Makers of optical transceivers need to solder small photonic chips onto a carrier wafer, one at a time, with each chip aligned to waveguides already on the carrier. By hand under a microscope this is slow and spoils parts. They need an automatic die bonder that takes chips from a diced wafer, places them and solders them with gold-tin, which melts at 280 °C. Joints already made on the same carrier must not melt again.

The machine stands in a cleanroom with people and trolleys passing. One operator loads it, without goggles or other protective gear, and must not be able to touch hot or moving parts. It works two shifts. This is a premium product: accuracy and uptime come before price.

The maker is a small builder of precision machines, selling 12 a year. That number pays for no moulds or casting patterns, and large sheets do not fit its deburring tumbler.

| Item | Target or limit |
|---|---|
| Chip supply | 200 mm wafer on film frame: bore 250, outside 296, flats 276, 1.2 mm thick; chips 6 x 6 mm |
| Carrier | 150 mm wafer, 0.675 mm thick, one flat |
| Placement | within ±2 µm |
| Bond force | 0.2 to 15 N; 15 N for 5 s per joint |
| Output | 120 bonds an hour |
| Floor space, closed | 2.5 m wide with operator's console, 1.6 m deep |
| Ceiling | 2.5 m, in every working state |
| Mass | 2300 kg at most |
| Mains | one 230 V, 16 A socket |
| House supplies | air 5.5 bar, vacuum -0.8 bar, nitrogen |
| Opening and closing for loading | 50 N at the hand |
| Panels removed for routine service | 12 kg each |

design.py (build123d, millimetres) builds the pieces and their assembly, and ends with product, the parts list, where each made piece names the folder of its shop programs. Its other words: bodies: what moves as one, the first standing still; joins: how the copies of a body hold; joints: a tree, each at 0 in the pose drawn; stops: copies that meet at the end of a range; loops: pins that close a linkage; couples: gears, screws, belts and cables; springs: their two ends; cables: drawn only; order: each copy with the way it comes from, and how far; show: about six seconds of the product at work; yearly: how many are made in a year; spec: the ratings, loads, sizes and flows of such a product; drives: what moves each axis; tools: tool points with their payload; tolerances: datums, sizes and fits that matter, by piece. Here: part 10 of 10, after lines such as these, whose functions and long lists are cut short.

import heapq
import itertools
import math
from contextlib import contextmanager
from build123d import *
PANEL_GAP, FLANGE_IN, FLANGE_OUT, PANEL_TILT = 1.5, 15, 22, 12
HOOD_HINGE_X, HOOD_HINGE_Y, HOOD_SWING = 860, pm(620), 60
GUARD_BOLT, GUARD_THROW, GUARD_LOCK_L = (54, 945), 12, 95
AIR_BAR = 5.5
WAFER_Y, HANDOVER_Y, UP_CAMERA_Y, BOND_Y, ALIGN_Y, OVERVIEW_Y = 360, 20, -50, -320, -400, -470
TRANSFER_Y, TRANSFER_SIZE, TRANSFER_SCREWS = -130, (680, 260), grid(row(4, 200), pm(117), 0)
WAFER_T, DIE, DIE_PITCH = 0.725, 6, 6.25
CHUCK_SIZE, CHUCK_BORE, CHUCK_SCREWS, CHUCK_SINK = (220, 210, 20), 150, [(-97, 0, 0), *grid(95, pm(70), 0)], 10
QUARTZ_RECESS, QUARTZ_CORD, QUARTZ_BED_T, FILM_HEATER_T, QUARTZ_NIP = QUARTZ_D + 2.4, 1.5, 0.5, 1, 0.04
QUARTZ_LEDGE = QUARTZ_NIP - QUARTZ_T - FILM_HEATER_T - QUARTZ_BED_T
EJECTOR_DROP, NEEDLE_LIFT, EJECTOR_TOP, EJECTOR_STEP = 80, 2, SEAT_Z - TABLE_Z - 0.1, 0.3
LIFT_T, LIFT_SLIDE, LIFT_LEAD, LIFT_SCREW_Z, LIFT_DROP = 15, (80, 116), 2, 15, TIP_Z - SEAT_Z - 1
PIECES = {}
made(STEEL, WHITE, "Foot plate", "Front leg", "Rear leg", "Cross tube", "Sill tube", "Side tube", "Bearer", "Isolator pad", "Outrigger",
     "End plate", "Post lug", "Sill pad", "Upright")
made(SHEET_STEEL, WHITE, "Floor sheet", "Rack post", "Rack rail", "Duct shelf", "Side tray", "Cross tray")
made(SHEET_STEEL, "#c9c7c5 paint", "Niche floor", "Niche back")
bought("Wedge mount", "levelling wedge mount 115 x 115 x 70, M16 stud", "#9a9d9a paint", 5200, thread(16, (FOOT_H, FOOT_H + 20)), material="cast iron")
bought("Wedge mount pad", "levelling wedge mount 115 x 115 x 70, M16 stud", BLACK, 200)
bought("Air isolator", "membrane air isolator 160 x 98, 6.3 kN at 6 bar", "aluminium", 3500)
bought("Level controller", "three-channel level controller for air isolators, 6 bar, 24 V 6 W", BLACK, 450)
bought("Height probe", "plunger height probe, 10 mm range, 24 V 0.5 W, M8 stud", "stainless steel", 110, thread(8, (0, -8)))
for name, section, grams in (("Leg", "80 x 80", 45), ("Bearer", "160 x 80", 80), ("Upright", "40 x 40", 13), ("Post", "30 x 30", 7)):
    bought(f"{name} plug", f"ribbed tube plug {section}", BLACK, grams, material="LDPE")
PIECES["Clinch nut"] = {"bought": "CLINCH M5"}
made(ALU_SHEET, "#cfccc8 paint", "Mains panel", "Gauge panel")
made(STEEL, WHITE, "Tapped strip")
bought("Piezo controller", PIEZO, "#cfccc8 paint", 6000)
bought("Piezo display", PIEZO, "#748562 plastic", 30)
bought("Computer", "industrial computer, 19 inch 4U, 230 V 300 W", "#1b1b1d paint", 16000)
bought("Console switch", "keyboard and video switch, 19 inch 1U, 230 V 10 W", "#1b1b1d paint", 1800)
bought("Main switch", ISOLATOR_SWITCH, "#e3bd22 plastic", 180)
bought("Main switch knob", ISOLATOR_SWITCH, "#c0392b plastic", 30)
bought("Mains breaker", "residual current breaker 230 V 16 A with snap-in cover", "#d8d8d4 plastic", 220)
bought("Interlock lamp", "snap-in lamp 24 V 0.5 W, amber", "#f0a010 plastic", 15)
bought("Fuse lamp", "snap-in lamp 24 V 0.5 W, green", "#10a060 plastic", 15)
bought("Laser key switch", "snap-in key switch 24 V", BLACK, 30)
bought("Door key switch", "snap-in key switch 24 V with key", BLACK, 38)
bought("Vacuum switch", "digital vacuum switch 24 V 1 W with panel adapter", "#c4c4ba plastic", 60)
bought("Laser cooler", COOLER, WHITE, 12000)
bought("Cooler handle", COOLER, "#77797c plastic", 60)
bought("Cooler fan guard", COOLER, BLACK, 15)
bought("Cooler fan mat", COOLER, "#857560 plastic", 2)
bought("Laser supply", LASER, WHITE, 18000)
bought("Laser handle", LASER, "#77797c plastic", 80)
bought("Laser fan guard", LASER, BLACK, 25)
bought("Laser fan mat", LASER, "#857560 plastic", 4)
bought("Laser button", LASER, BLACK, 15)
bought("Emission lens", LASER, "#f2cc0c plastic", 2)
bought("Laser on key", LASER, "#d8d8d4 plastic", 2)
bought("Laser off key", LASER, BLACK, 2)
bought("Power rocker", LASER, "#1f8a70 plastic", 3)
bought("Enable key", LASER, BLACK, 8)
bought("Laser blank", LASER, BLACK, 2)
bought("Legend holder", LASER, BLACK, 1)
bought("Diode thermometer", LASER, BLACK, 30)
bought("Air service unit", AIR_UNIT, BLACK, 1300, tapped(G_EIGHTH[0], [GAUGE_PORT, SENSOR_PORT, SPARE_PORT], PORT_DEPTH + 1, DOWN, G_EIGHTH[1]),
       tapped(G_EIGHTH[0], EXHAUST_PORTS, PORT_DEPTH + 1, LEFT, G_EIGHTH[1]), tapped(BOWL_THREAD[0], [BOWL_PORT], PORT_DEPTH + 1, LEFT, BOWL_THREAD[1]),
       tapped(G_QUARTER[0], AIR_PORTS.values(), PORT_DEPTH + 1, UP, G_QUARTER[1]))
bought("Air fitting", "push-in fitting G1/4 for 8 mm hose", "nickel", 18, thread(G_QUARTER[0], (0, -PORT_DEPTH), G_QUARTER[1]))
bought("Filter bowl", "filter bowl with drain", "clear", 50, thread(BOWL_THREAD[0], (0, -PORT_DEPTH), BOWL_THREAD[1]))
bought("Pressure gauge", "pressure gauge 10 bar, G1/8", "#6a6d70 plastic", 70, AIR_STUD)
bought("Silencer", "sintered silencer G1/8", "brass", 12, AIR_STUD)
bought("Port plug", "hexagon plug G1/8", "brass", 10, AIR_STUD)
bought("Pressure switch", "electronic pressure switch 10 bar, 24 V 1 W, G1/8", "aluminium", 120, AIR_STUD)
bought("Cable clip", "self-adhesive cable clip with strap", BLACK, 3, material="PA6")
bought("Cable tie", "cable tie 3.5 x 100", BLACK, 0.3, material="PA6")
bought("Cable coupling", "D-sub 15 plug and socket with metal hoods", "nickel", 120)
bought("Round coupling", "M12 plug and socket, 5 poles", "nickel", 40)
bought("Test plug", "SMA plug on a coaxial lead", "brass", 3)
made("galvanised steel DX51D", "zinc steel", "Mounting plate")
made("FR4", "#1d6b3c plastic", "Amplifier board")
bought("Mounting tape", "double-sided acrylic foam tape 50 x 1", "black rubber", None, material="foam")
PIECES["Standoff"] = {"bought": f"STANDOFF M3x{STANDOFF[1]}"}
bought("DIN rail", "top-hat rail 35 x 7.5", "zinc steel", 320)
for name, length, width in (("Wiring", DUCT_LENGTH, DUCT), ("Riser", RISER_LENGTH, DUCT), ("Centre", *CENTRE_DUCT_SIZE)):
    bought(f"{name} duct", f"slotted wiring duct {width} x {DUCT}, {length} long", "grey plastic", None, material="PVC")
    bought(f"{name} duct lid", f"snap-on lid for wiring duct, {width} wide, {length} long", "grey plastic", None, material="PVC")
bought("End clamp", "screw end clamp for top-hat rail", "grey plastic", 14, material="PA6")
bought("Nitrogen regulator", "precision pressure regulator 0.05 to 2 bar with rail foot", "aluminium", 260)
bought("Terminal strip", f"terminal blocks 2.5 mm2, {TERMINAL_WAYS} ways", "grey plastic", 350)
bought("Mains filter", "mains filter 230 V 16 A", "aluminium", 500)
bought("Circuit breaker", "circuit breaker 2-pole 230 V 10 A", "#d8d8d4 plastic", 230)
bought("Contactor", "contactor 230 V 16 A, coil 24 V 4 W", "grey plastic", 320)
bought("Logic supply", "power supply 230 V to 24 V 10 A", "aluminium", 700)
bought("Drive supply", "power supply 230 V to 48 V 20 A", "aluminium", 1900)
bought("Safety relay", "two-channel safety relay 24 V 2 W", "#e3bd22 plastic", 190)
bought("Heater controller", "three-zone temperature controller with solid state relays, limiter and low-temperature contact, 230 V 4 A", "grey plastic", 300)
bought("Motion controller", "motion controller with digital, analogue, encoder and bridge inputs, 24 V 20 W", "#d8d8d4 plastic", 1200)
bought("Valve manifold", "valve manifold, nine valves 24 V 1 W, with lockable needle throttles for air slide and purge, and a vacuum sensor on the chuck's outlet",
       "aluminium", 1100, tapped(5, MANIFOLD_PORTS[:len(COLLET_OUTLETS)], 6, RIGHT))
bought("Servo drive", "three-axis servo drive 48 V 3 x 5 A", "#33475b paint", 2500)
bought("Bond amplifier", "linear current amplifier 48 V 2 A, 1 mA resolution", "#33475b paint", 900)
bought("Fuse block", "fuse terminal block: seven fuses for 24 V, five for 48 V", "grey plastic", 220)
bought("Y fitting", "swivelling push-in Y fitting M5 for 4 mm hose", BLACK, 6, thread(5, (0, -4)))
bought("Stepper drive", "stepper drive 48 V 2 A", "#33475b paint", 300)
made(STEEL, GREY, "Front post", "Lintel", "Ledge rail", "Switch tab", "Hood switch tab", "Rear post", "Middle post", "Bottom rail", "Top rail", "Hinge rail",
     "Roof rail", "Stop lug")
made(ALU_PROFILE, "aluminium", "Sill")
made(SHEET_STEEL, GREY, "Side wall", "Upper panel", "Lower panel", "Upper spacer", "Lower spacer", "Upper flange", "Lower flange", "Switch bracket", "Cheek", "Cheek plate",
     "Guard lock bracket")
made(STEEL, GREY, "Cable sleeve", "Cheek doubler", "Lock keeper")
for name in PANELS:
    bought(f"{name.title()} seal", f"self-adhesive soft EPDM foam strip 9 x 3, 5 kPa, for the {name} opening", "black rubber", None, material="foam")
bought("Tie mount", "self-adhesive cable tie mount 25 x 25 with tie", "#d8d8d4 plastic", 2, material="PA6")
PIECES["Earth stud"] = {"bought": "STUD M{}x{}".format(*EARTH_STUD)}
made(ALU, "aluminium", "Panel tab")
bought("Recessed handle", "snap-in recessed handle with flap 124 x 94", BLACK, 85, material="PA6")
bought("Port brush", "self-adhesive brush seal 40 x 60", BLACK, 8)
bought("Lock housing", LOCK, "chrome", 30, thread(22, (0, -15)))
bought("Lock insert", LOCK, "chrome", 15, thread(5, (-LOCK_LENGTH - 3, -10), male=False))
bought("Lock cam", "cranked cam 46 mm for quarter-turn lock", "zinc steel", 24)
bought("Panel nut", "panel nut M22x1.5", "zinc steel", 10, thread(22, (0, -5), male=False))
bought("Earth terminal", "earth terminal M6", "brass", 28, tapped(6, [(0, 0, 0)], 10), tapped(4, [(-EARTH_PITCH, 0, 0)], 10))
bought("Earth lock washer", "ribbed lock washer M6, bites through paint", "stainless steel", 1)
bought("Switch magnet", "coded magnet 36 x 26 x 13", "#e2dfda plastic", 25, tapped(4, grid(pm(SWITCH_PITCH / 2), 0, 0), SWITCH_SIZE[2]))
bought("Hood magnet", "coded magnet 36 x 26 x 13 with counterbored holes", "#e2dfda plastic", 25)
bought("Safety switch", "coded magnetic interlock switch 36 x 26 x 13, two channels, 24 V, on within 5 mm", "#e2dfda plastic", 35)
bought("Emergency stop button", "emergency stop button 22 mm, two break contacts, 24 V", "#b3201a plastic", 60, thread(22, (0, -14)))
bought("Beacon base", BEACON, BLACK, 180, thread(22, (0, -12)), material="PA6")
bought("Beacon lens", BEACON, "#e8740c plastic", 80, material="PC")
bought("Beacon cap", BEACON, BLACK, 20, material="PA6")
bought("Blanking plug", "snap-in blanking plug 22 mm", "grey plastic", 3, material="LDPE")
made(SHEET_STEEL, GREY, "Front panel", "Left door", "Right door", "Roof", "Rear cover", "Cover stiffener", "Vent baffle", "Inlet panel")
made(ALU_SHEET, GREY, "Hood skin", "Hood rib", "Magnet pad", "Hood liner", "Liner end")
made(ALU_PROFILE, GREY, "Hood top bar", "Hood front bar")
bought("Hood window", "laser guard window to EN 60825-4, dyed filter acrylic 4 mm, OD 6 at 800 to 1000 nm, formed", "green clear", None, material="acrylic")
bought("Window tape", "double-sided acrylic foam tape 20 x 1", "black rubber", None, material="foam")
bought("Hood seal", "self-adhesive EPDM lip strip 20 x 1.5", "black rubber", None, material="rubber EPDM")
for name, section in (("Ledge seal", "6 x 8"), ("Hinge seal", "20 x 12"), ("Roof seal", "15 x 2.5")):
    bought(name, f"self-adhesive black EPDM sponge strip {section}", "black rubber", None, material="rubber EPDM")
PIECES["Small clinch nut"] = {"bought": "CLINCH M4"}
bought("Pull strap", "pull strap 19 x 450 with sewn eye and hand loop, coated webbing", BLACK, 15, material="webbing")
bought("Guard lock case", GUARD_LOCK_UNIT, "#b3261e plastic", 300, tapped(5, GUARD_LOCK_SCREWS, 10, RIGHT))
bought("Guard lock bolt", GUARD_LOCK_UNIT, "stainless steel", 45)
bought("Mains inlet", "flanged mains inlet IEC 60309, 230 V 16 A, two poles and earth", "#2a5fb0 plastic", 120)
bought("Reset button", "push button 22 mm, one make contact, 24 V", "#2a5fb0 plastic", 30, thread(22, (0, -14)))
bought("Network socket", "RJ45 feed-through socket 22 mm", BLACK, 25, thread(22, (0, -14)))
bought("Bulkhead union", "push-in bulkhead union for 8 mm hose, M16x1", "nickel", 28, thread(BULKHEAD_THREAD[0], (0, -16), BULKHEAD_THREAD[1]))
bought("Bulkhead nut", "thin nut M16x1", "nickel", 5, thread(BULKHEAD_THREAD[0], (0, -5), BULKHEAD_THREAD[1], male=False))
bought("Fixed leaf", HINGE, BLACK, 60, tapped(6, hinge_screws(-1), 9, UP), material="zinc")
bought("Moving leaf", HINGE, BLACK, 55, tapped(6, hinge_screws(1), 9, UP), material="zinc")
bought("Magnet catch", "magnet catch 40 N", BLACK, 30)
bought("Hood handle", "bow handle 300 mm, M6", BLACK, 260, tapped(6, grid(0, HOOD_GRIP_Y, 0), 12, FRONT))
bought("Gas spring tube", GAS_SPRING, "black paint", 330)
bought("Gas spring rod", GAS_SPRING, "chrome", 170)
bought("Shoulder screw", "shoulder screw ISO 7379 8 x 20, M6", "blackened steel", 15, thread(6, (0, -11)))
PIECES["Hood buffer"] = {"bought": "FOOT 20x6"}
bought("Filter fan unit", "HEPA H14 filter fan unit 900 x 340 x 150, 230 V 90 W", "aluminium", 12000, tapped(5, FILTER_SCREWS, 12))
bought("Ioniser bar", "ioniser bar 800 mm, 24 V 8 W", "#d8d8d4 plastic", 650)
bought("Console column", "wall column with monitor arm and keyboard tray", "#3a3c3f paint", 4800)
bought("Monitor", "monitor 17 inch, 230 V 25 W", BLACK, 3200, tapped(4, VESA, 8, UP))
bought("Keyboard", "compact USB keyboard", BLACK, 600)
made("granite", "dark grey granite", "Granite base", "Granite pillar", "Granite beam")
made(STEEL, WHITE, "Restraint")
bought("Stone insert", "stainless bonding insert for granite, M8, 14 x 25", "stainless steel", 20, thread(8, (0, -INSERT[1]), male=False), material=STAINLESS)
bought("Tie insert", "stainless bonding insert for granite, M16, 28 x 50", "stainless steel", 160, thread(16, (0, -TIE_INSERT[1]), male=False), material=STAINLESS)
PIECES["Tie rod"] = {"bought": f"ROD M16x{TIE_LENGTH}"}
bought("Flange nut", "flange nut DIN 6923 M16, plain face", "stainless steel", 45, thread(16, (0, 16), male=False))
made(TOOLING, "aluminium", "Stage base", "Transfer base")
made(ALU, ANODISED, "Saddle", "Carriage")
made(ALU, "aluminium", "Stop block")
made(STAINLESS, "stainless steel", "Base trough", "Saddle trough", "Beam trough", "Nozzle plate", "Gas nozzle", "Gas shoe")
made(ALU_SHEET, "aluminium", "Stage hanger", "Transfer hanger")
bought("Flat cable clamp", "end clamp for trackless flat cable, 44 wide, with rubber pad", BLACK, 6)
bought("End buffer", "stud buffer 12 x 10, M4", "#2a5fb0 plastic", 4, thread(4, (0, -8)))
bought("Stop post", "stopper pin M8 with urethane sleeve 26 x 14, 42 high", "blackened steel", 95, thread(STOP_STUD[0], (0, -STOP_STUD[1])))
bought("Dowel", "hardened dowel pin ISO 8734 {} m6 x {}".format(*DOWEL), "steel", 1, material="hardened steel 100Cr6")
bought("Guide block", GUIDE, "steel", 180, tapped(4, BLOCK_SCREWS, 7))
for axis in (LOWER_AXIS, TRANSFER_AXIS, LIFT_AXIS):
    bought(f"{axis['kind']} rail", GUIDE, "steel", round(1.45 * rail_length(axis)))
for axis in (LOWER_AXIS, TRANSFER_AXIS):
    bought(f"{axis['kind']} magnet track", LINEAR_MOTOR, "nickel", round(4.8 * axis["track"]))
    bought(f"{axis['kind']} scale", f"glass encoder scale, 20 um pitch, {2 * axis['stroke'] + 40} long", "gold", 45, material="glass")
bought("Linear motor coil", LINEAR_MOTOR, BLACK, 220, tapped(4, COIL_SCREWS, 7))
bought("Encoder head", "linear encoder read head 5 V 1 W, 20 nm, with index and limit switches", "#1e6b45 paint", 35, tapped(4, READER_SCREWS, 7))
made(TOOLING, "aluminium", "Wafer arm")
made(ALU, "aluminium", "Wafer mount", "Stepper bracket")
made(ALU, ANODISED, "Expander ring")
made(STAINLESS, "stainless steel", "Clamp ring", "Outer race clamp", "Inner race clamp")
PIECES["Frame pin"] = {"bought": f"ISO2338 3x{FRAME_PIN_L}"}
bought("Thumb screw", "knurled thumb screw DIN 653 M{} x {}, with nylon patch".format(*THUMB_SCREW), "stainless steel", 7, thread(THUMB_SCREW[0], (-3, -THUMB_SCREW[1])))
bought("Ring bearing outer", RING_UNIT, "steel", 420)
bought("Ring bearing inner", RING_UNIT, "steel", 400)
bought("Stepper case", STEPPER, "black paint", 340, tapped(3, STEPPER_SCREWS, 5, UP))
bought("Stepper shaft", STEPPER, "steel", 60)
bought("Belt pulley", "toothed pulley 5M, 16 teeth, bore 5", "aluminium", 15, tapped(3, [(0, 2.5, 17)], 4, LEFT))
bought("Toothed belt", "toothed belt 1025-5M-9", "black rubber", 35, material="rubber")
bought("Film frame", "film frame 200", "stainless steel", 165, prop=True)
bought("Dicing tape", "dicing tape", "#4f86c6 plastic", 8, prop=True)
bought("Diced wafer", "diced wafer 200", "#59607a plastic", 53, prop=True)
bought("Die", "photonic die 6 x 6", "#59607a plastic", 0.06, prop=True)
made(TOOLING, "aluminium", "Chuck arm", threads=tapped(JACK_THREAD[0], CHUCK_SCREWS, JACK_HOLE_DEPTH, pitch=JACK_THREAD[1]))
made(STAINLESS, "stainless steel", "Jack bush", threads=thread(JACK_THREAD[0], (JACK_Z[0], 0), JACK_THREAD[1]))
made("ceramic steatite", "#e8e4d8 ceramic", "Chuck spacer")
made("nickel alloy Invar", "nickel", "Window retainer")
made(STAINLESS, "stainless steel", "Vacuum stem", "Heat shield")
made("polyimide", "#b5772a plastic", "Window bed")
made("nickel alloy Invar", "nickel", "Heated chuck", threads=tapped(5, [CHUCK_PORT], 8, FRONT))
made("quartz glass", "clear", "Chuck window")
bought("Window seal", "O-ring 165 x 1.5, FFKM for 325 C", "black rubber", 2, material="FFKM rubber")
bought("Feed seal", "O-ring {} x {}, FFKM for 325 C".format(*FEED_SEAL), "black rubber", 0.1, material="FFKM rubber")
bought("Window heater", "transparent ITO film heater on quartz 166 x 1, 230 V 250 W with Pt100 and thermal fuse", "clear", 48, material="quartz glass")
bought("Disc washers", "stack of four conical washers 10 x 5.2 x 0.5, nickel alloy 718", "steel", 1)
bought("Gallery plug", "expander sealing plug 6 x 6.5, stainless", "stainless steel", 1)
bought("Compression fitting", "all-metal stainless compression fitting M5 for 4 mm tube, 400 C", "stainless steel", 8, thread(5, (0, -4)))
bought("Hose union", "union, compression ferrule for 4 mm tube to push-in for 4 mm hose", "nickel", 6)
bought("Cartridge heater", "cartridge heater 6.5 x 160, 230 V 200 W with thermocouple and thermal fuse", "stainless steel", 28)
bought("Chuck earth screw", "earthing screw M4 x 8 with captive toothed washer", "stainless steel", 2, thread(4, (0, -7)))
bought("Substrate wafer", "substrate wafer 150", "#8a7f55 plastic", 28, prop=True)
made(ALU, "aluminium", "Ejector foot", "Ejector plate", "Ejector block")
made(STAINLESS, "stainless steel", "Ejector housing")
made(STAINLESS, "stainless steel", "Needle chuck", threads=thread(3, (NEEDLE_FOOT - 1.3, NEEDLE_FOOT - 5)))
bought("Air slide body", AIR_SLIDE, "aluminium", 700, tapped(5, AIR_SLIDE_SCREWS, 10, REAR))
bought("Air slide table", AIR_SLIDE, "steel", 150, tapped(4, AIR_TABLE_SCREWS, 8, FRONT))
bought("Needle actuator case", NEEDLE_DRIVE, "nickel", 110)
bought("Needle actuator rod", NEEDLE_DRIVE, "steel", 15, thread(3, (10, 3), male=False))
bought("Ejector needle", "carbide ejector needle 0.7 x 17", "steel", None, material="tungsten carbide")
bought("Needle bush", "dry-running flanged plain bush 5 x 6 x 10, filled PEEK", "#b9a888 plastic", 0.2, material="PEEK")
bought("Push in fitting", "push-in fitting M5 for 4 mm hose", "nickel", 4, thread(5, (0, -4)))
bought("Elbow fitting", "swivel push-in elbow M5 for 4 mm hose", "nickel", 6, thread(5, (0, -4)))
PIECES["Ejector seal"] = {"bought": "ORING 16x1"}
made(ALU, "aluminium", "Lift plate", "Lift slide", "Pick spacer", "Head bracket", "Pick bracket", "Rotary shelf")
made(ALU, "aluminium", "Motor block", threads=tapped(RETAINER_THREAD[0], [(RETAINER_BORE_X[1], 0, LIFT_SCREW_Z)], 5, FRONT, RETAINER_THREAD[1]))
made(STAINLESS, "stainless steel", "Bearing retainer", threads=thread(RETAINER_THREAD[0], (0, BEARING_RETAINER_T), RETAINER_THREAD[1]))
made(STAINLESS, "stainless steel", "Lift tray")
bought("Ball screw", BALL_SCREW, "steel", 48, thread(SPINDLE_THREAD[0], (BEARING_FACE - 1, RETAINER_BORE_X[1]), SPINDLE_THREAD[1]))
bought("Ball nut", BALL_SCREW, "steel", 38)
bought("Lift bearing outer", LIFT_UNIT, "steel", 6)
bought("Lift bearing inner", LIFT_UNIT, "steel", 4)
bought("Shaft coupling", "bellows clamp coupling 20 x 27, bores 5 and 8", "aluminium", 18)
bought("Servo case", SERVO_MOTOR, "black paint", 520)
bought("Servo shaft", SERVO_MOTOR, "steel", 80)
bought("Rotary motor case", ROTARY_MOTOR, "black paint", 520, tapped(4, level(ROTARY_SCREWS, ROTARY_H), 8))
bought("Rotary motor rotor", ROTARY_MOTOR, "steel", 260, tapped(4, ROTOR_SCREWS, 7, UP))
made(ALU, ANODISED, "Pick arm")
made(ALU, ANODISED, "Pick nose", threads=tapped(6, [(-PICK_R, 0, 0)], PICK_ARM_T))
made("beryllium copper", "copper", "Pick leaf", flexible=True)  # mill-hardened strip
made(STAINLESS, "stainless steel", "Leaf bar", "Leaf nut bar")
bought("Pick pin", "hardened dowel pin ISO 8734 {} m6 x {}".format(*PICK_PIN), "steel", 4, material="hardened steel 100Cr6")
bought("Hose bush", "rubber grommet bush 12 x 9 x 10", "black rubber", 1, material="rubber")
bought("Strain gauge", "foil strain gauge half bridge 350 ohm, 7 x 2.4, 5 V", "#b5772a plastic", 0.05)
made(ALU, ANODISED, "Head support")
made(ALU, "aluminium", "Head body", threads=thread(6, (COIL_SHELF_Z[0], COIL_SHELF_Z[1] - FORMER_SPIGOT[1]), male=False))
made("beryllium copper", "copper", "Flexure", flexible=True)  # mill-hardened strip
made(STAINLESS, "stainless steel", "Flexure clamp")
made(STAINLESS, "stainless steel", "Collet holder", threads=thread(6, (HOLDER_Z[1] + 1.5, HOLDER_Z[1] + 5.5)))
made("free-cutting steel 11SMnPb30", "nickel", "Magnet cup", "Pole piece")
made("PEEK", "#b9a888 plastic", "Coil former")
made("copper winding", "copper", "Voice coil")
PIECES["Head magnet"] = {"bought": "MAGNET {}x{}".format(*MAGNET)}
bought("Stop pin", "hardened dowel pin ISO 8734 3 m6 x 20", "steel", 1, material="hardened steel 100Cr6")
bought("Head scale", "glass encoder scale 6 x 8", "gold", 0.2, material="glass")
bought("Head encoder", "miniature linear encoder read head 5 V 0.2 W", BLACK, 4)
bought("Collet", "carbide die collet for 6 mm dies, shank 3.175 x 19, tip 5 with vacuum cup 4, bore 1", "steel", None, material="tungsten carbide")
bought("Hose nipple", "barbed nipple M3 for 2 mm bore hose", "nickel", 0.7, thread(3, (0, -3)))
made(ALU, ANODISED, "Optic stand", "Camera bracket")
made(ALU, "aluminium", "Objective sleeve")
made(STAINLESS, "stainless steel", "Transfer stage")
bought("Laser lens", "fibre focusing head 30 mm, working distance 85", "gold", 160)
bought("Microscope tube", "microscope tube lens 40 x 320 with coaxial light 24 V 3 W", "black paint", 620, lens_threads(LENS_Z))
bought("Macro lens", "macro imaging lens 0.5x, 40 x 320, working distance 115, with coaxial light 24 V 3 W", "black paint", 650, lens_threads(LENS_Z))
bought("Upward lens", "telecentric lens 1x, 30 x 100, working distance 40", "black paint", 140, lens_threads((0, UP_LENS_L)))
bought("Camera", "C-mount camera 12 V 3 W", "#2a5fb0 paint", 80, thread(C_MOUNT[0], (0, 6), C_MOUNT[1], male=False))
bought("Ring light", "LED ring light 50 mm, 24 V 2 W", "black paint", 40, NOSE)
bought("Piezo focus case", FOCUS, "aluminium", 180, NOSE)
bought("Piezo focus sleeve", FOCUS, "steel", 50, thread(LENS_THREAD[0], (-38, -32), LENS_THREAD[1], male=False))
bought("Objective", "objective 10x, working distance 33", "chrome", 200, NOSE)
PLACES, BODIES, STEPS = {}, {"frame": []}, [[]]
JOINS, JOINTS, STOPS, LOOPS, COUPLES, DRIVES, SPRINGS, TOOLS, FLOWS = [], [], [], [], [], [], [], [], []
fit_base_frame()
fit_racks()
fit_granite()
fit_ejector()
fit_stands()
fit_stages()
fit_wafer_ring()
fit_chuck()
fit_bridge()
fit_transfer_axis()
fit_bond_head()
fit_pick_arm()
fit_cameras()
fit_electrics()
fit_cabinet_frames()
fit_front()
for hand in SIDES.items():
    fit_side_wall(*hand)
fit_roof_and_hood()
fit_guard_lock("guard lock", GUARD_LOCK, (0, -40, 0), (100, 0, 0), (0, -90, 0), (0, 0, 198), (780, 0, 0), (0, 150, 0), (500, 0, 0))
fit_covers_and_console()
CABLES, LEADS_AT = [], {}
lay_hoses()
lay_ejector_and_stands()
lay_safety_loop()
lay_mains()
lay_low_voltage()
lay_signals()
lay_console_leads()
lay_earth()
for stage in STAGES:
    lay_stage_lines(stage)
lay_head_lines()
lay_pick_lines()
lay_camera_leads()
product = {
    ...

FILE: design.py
    "pieces": PIECES,
    "bodies": BODIES,
    "joins": JOINS,
    "joints": JOINTS,
    "stops": STOPS,
    "loops": LOOPS,
    "couples": COUPLES,
    "springs": SPRINGS,
    "drives": DRIVES,
    "tools": TOOLS,
    # Supplies: 230 V 11 A from the inlet through main switch, breaker and filter; 24 V 10 A from the logic supply; 48 V 20 A from the drive supply.
    # 230 V: computer, cooler, piezo controller, console switch, monitor, filter fan; the laser supply behind contactor 3.
    # Behind contactors 1 and 2: the drive supply, and through the heater controller both cartridges and the window's film, each with its sensor.
    # 48 V, a fuse each: three servo drives for the linear motors (5), lifts (2) and rotary motors (2); the stepper drive; the bond coil's amplifier.
    # 24 V, a fuse each: motion controller (valves, pressure switches, beacon), heater controller (guard locks), both safety relays, level controller, ioniser, lamp.
    # Stop relay: stop buttons and reset in; contactor 3 and the feed of the guard relay's contacts out. Each cable carries its own return.
    # Guard relay: guard switches, guard locks, service keys and reset in; contactors 1 and 2, the laser's interlock, the amplifier board (needles, lights) and the air dump valve out.
    # Guard locks: the heater controller feeds the hood's solenoid; the feed returns beside its contacts to the terminal strip, and goes on to the panels' locks.
    # Earth: inlet to the rear frame; terminal strip to base frame, plate, mains panel, walls, side panels, doors, hood, roof, rear covers, and the substrate stage's troughs, arm and chuck.
    # Air 5.5 bar: bulkhead, service unit, then level controller and isolators, or dump valve and manifold. Vacuum and nitrogen: bulkheads to the manifold.
    # Manifold outlets: bond and pick collet (each with its vacuum switch), air slide up and down, ejector cap, transfer stage, gas shoe, chuck, objective sleeve.
    # Water from the cooler: laser supply; chuck arm, 0.4 l/min for 20 W.
    # Encoders go to their drives, those of the rotating motors in the motor's cable; cameras draw their power from the computer's ports.
    # The bond head's encoder and the pick arm's strain gauge go to the motion controller, which ends each descent at the set force.
    "cables": CABLES,
    "order": STEPS[0],
    "show": [
        {"move": {"guard lock": -GUARD_THROW, "right guard lock": -GUARD_THROW, "left guard lock": -GUARD_THROW}, "seconds": 0.1},
        {"move": {"hood": HOOD_SWING, "pull strap": -HOOD_SWING, "left door": 100, "right door": 100, "ejector lift": -EJECTOR_DROP,
                  "right upper front lock": 90, "right upper rear lock": 90}, "seconds": 1},
        {"move": {"right upper panel": PANEL_TILT, "wafer x": -140, "wafer y": 110, "wafer turn": 90, "substrate x": -140, "substrate y": -110}, "seconds": 0.7},
        {"move": {"wafer x": 0, "wafer y": -DIE_PITCH, "wafer turn": 0, "substrate x": -40, "substrate y": -60, "pick swing": -90}, "seconds": 0.7},
        {"move": {"ejector lift": 0, "pick lift": -LIFT_DROP, "pick give": 0.9, "focus": 0.2}, "seconds": 0.4},
        {"move": {"pick lift": 0, "pick give": 0, "needles": 0.3}, "seconds": 0.2},
        {"move": {"pick swing": 90, "needles": 0, "focus": 0}, "seconds": 0.5},
        {"move": {"pick lift": -LIFT_DROP, "pick give": 0.75, "wafer y": -2 * DIE_PITCH}, "seconds": 0.2},
        {"move": {"pick lift": 0, "pick give": 0}, "seconds": 0.2},
        {"move": {"pick swing": 0}, "seconds": 0.3},
        {"move": {"transfer": HANDOVER_Y - TRANSFER_Y}, "seconds": 0.3},
        {"move": {"head lift": -LIFT_DROP, "touchdown": -0.25}, "seconds": 0.2},
        {"move": {"head lift": 0, "touchdown": 0}, "seconds": 0.2},
        {"move": {"transfer": UP_CAMERA_Y - TRANSFER_Y, "head turn": 90}, "seconds": 0.3},
        {"move": {"transfer": BOND_Y - TRANSFER_Y, "substrate y": BOND_Y - ALIGN_Y - 60}, "seconds": 0.6},
        {"move": {"head lift": -LIFT_DROP, "touchdown": 0.4}, "seconds": 0.3},
        {"light": True, "seconds": 0.4},
        {"move": {"head lift": 10, "touchdown": 0}, "seconds": 0.3},
    ],
    "tolerances": {"Heated chuck": {"general": "ISO 2768-fH", "datums": [[QUARTZ_RECESS / 2 + 15, 10, 0]],
                                    "features": [{"at": [0, CHUCK_BORE / 2 + 4, QUARTZ_LEDGE], "place": 0.02}]}},
    "spec": {"grams": 2_000_000, "volts": 230, "watts": 2500, "bar": AIR_BAR, "wafer": 200,
             "hot": {"Cartridge heater-1": 275, "Cartridge heater-2": 275, "Window heater-1": 300}, "flows": FLOWS,
             "mates": [["Film frame-1", "film frame 200"], ["Chuck window-1", "wafer chuck 150"], ["Mains panel-1", "rack 19"]]},
}
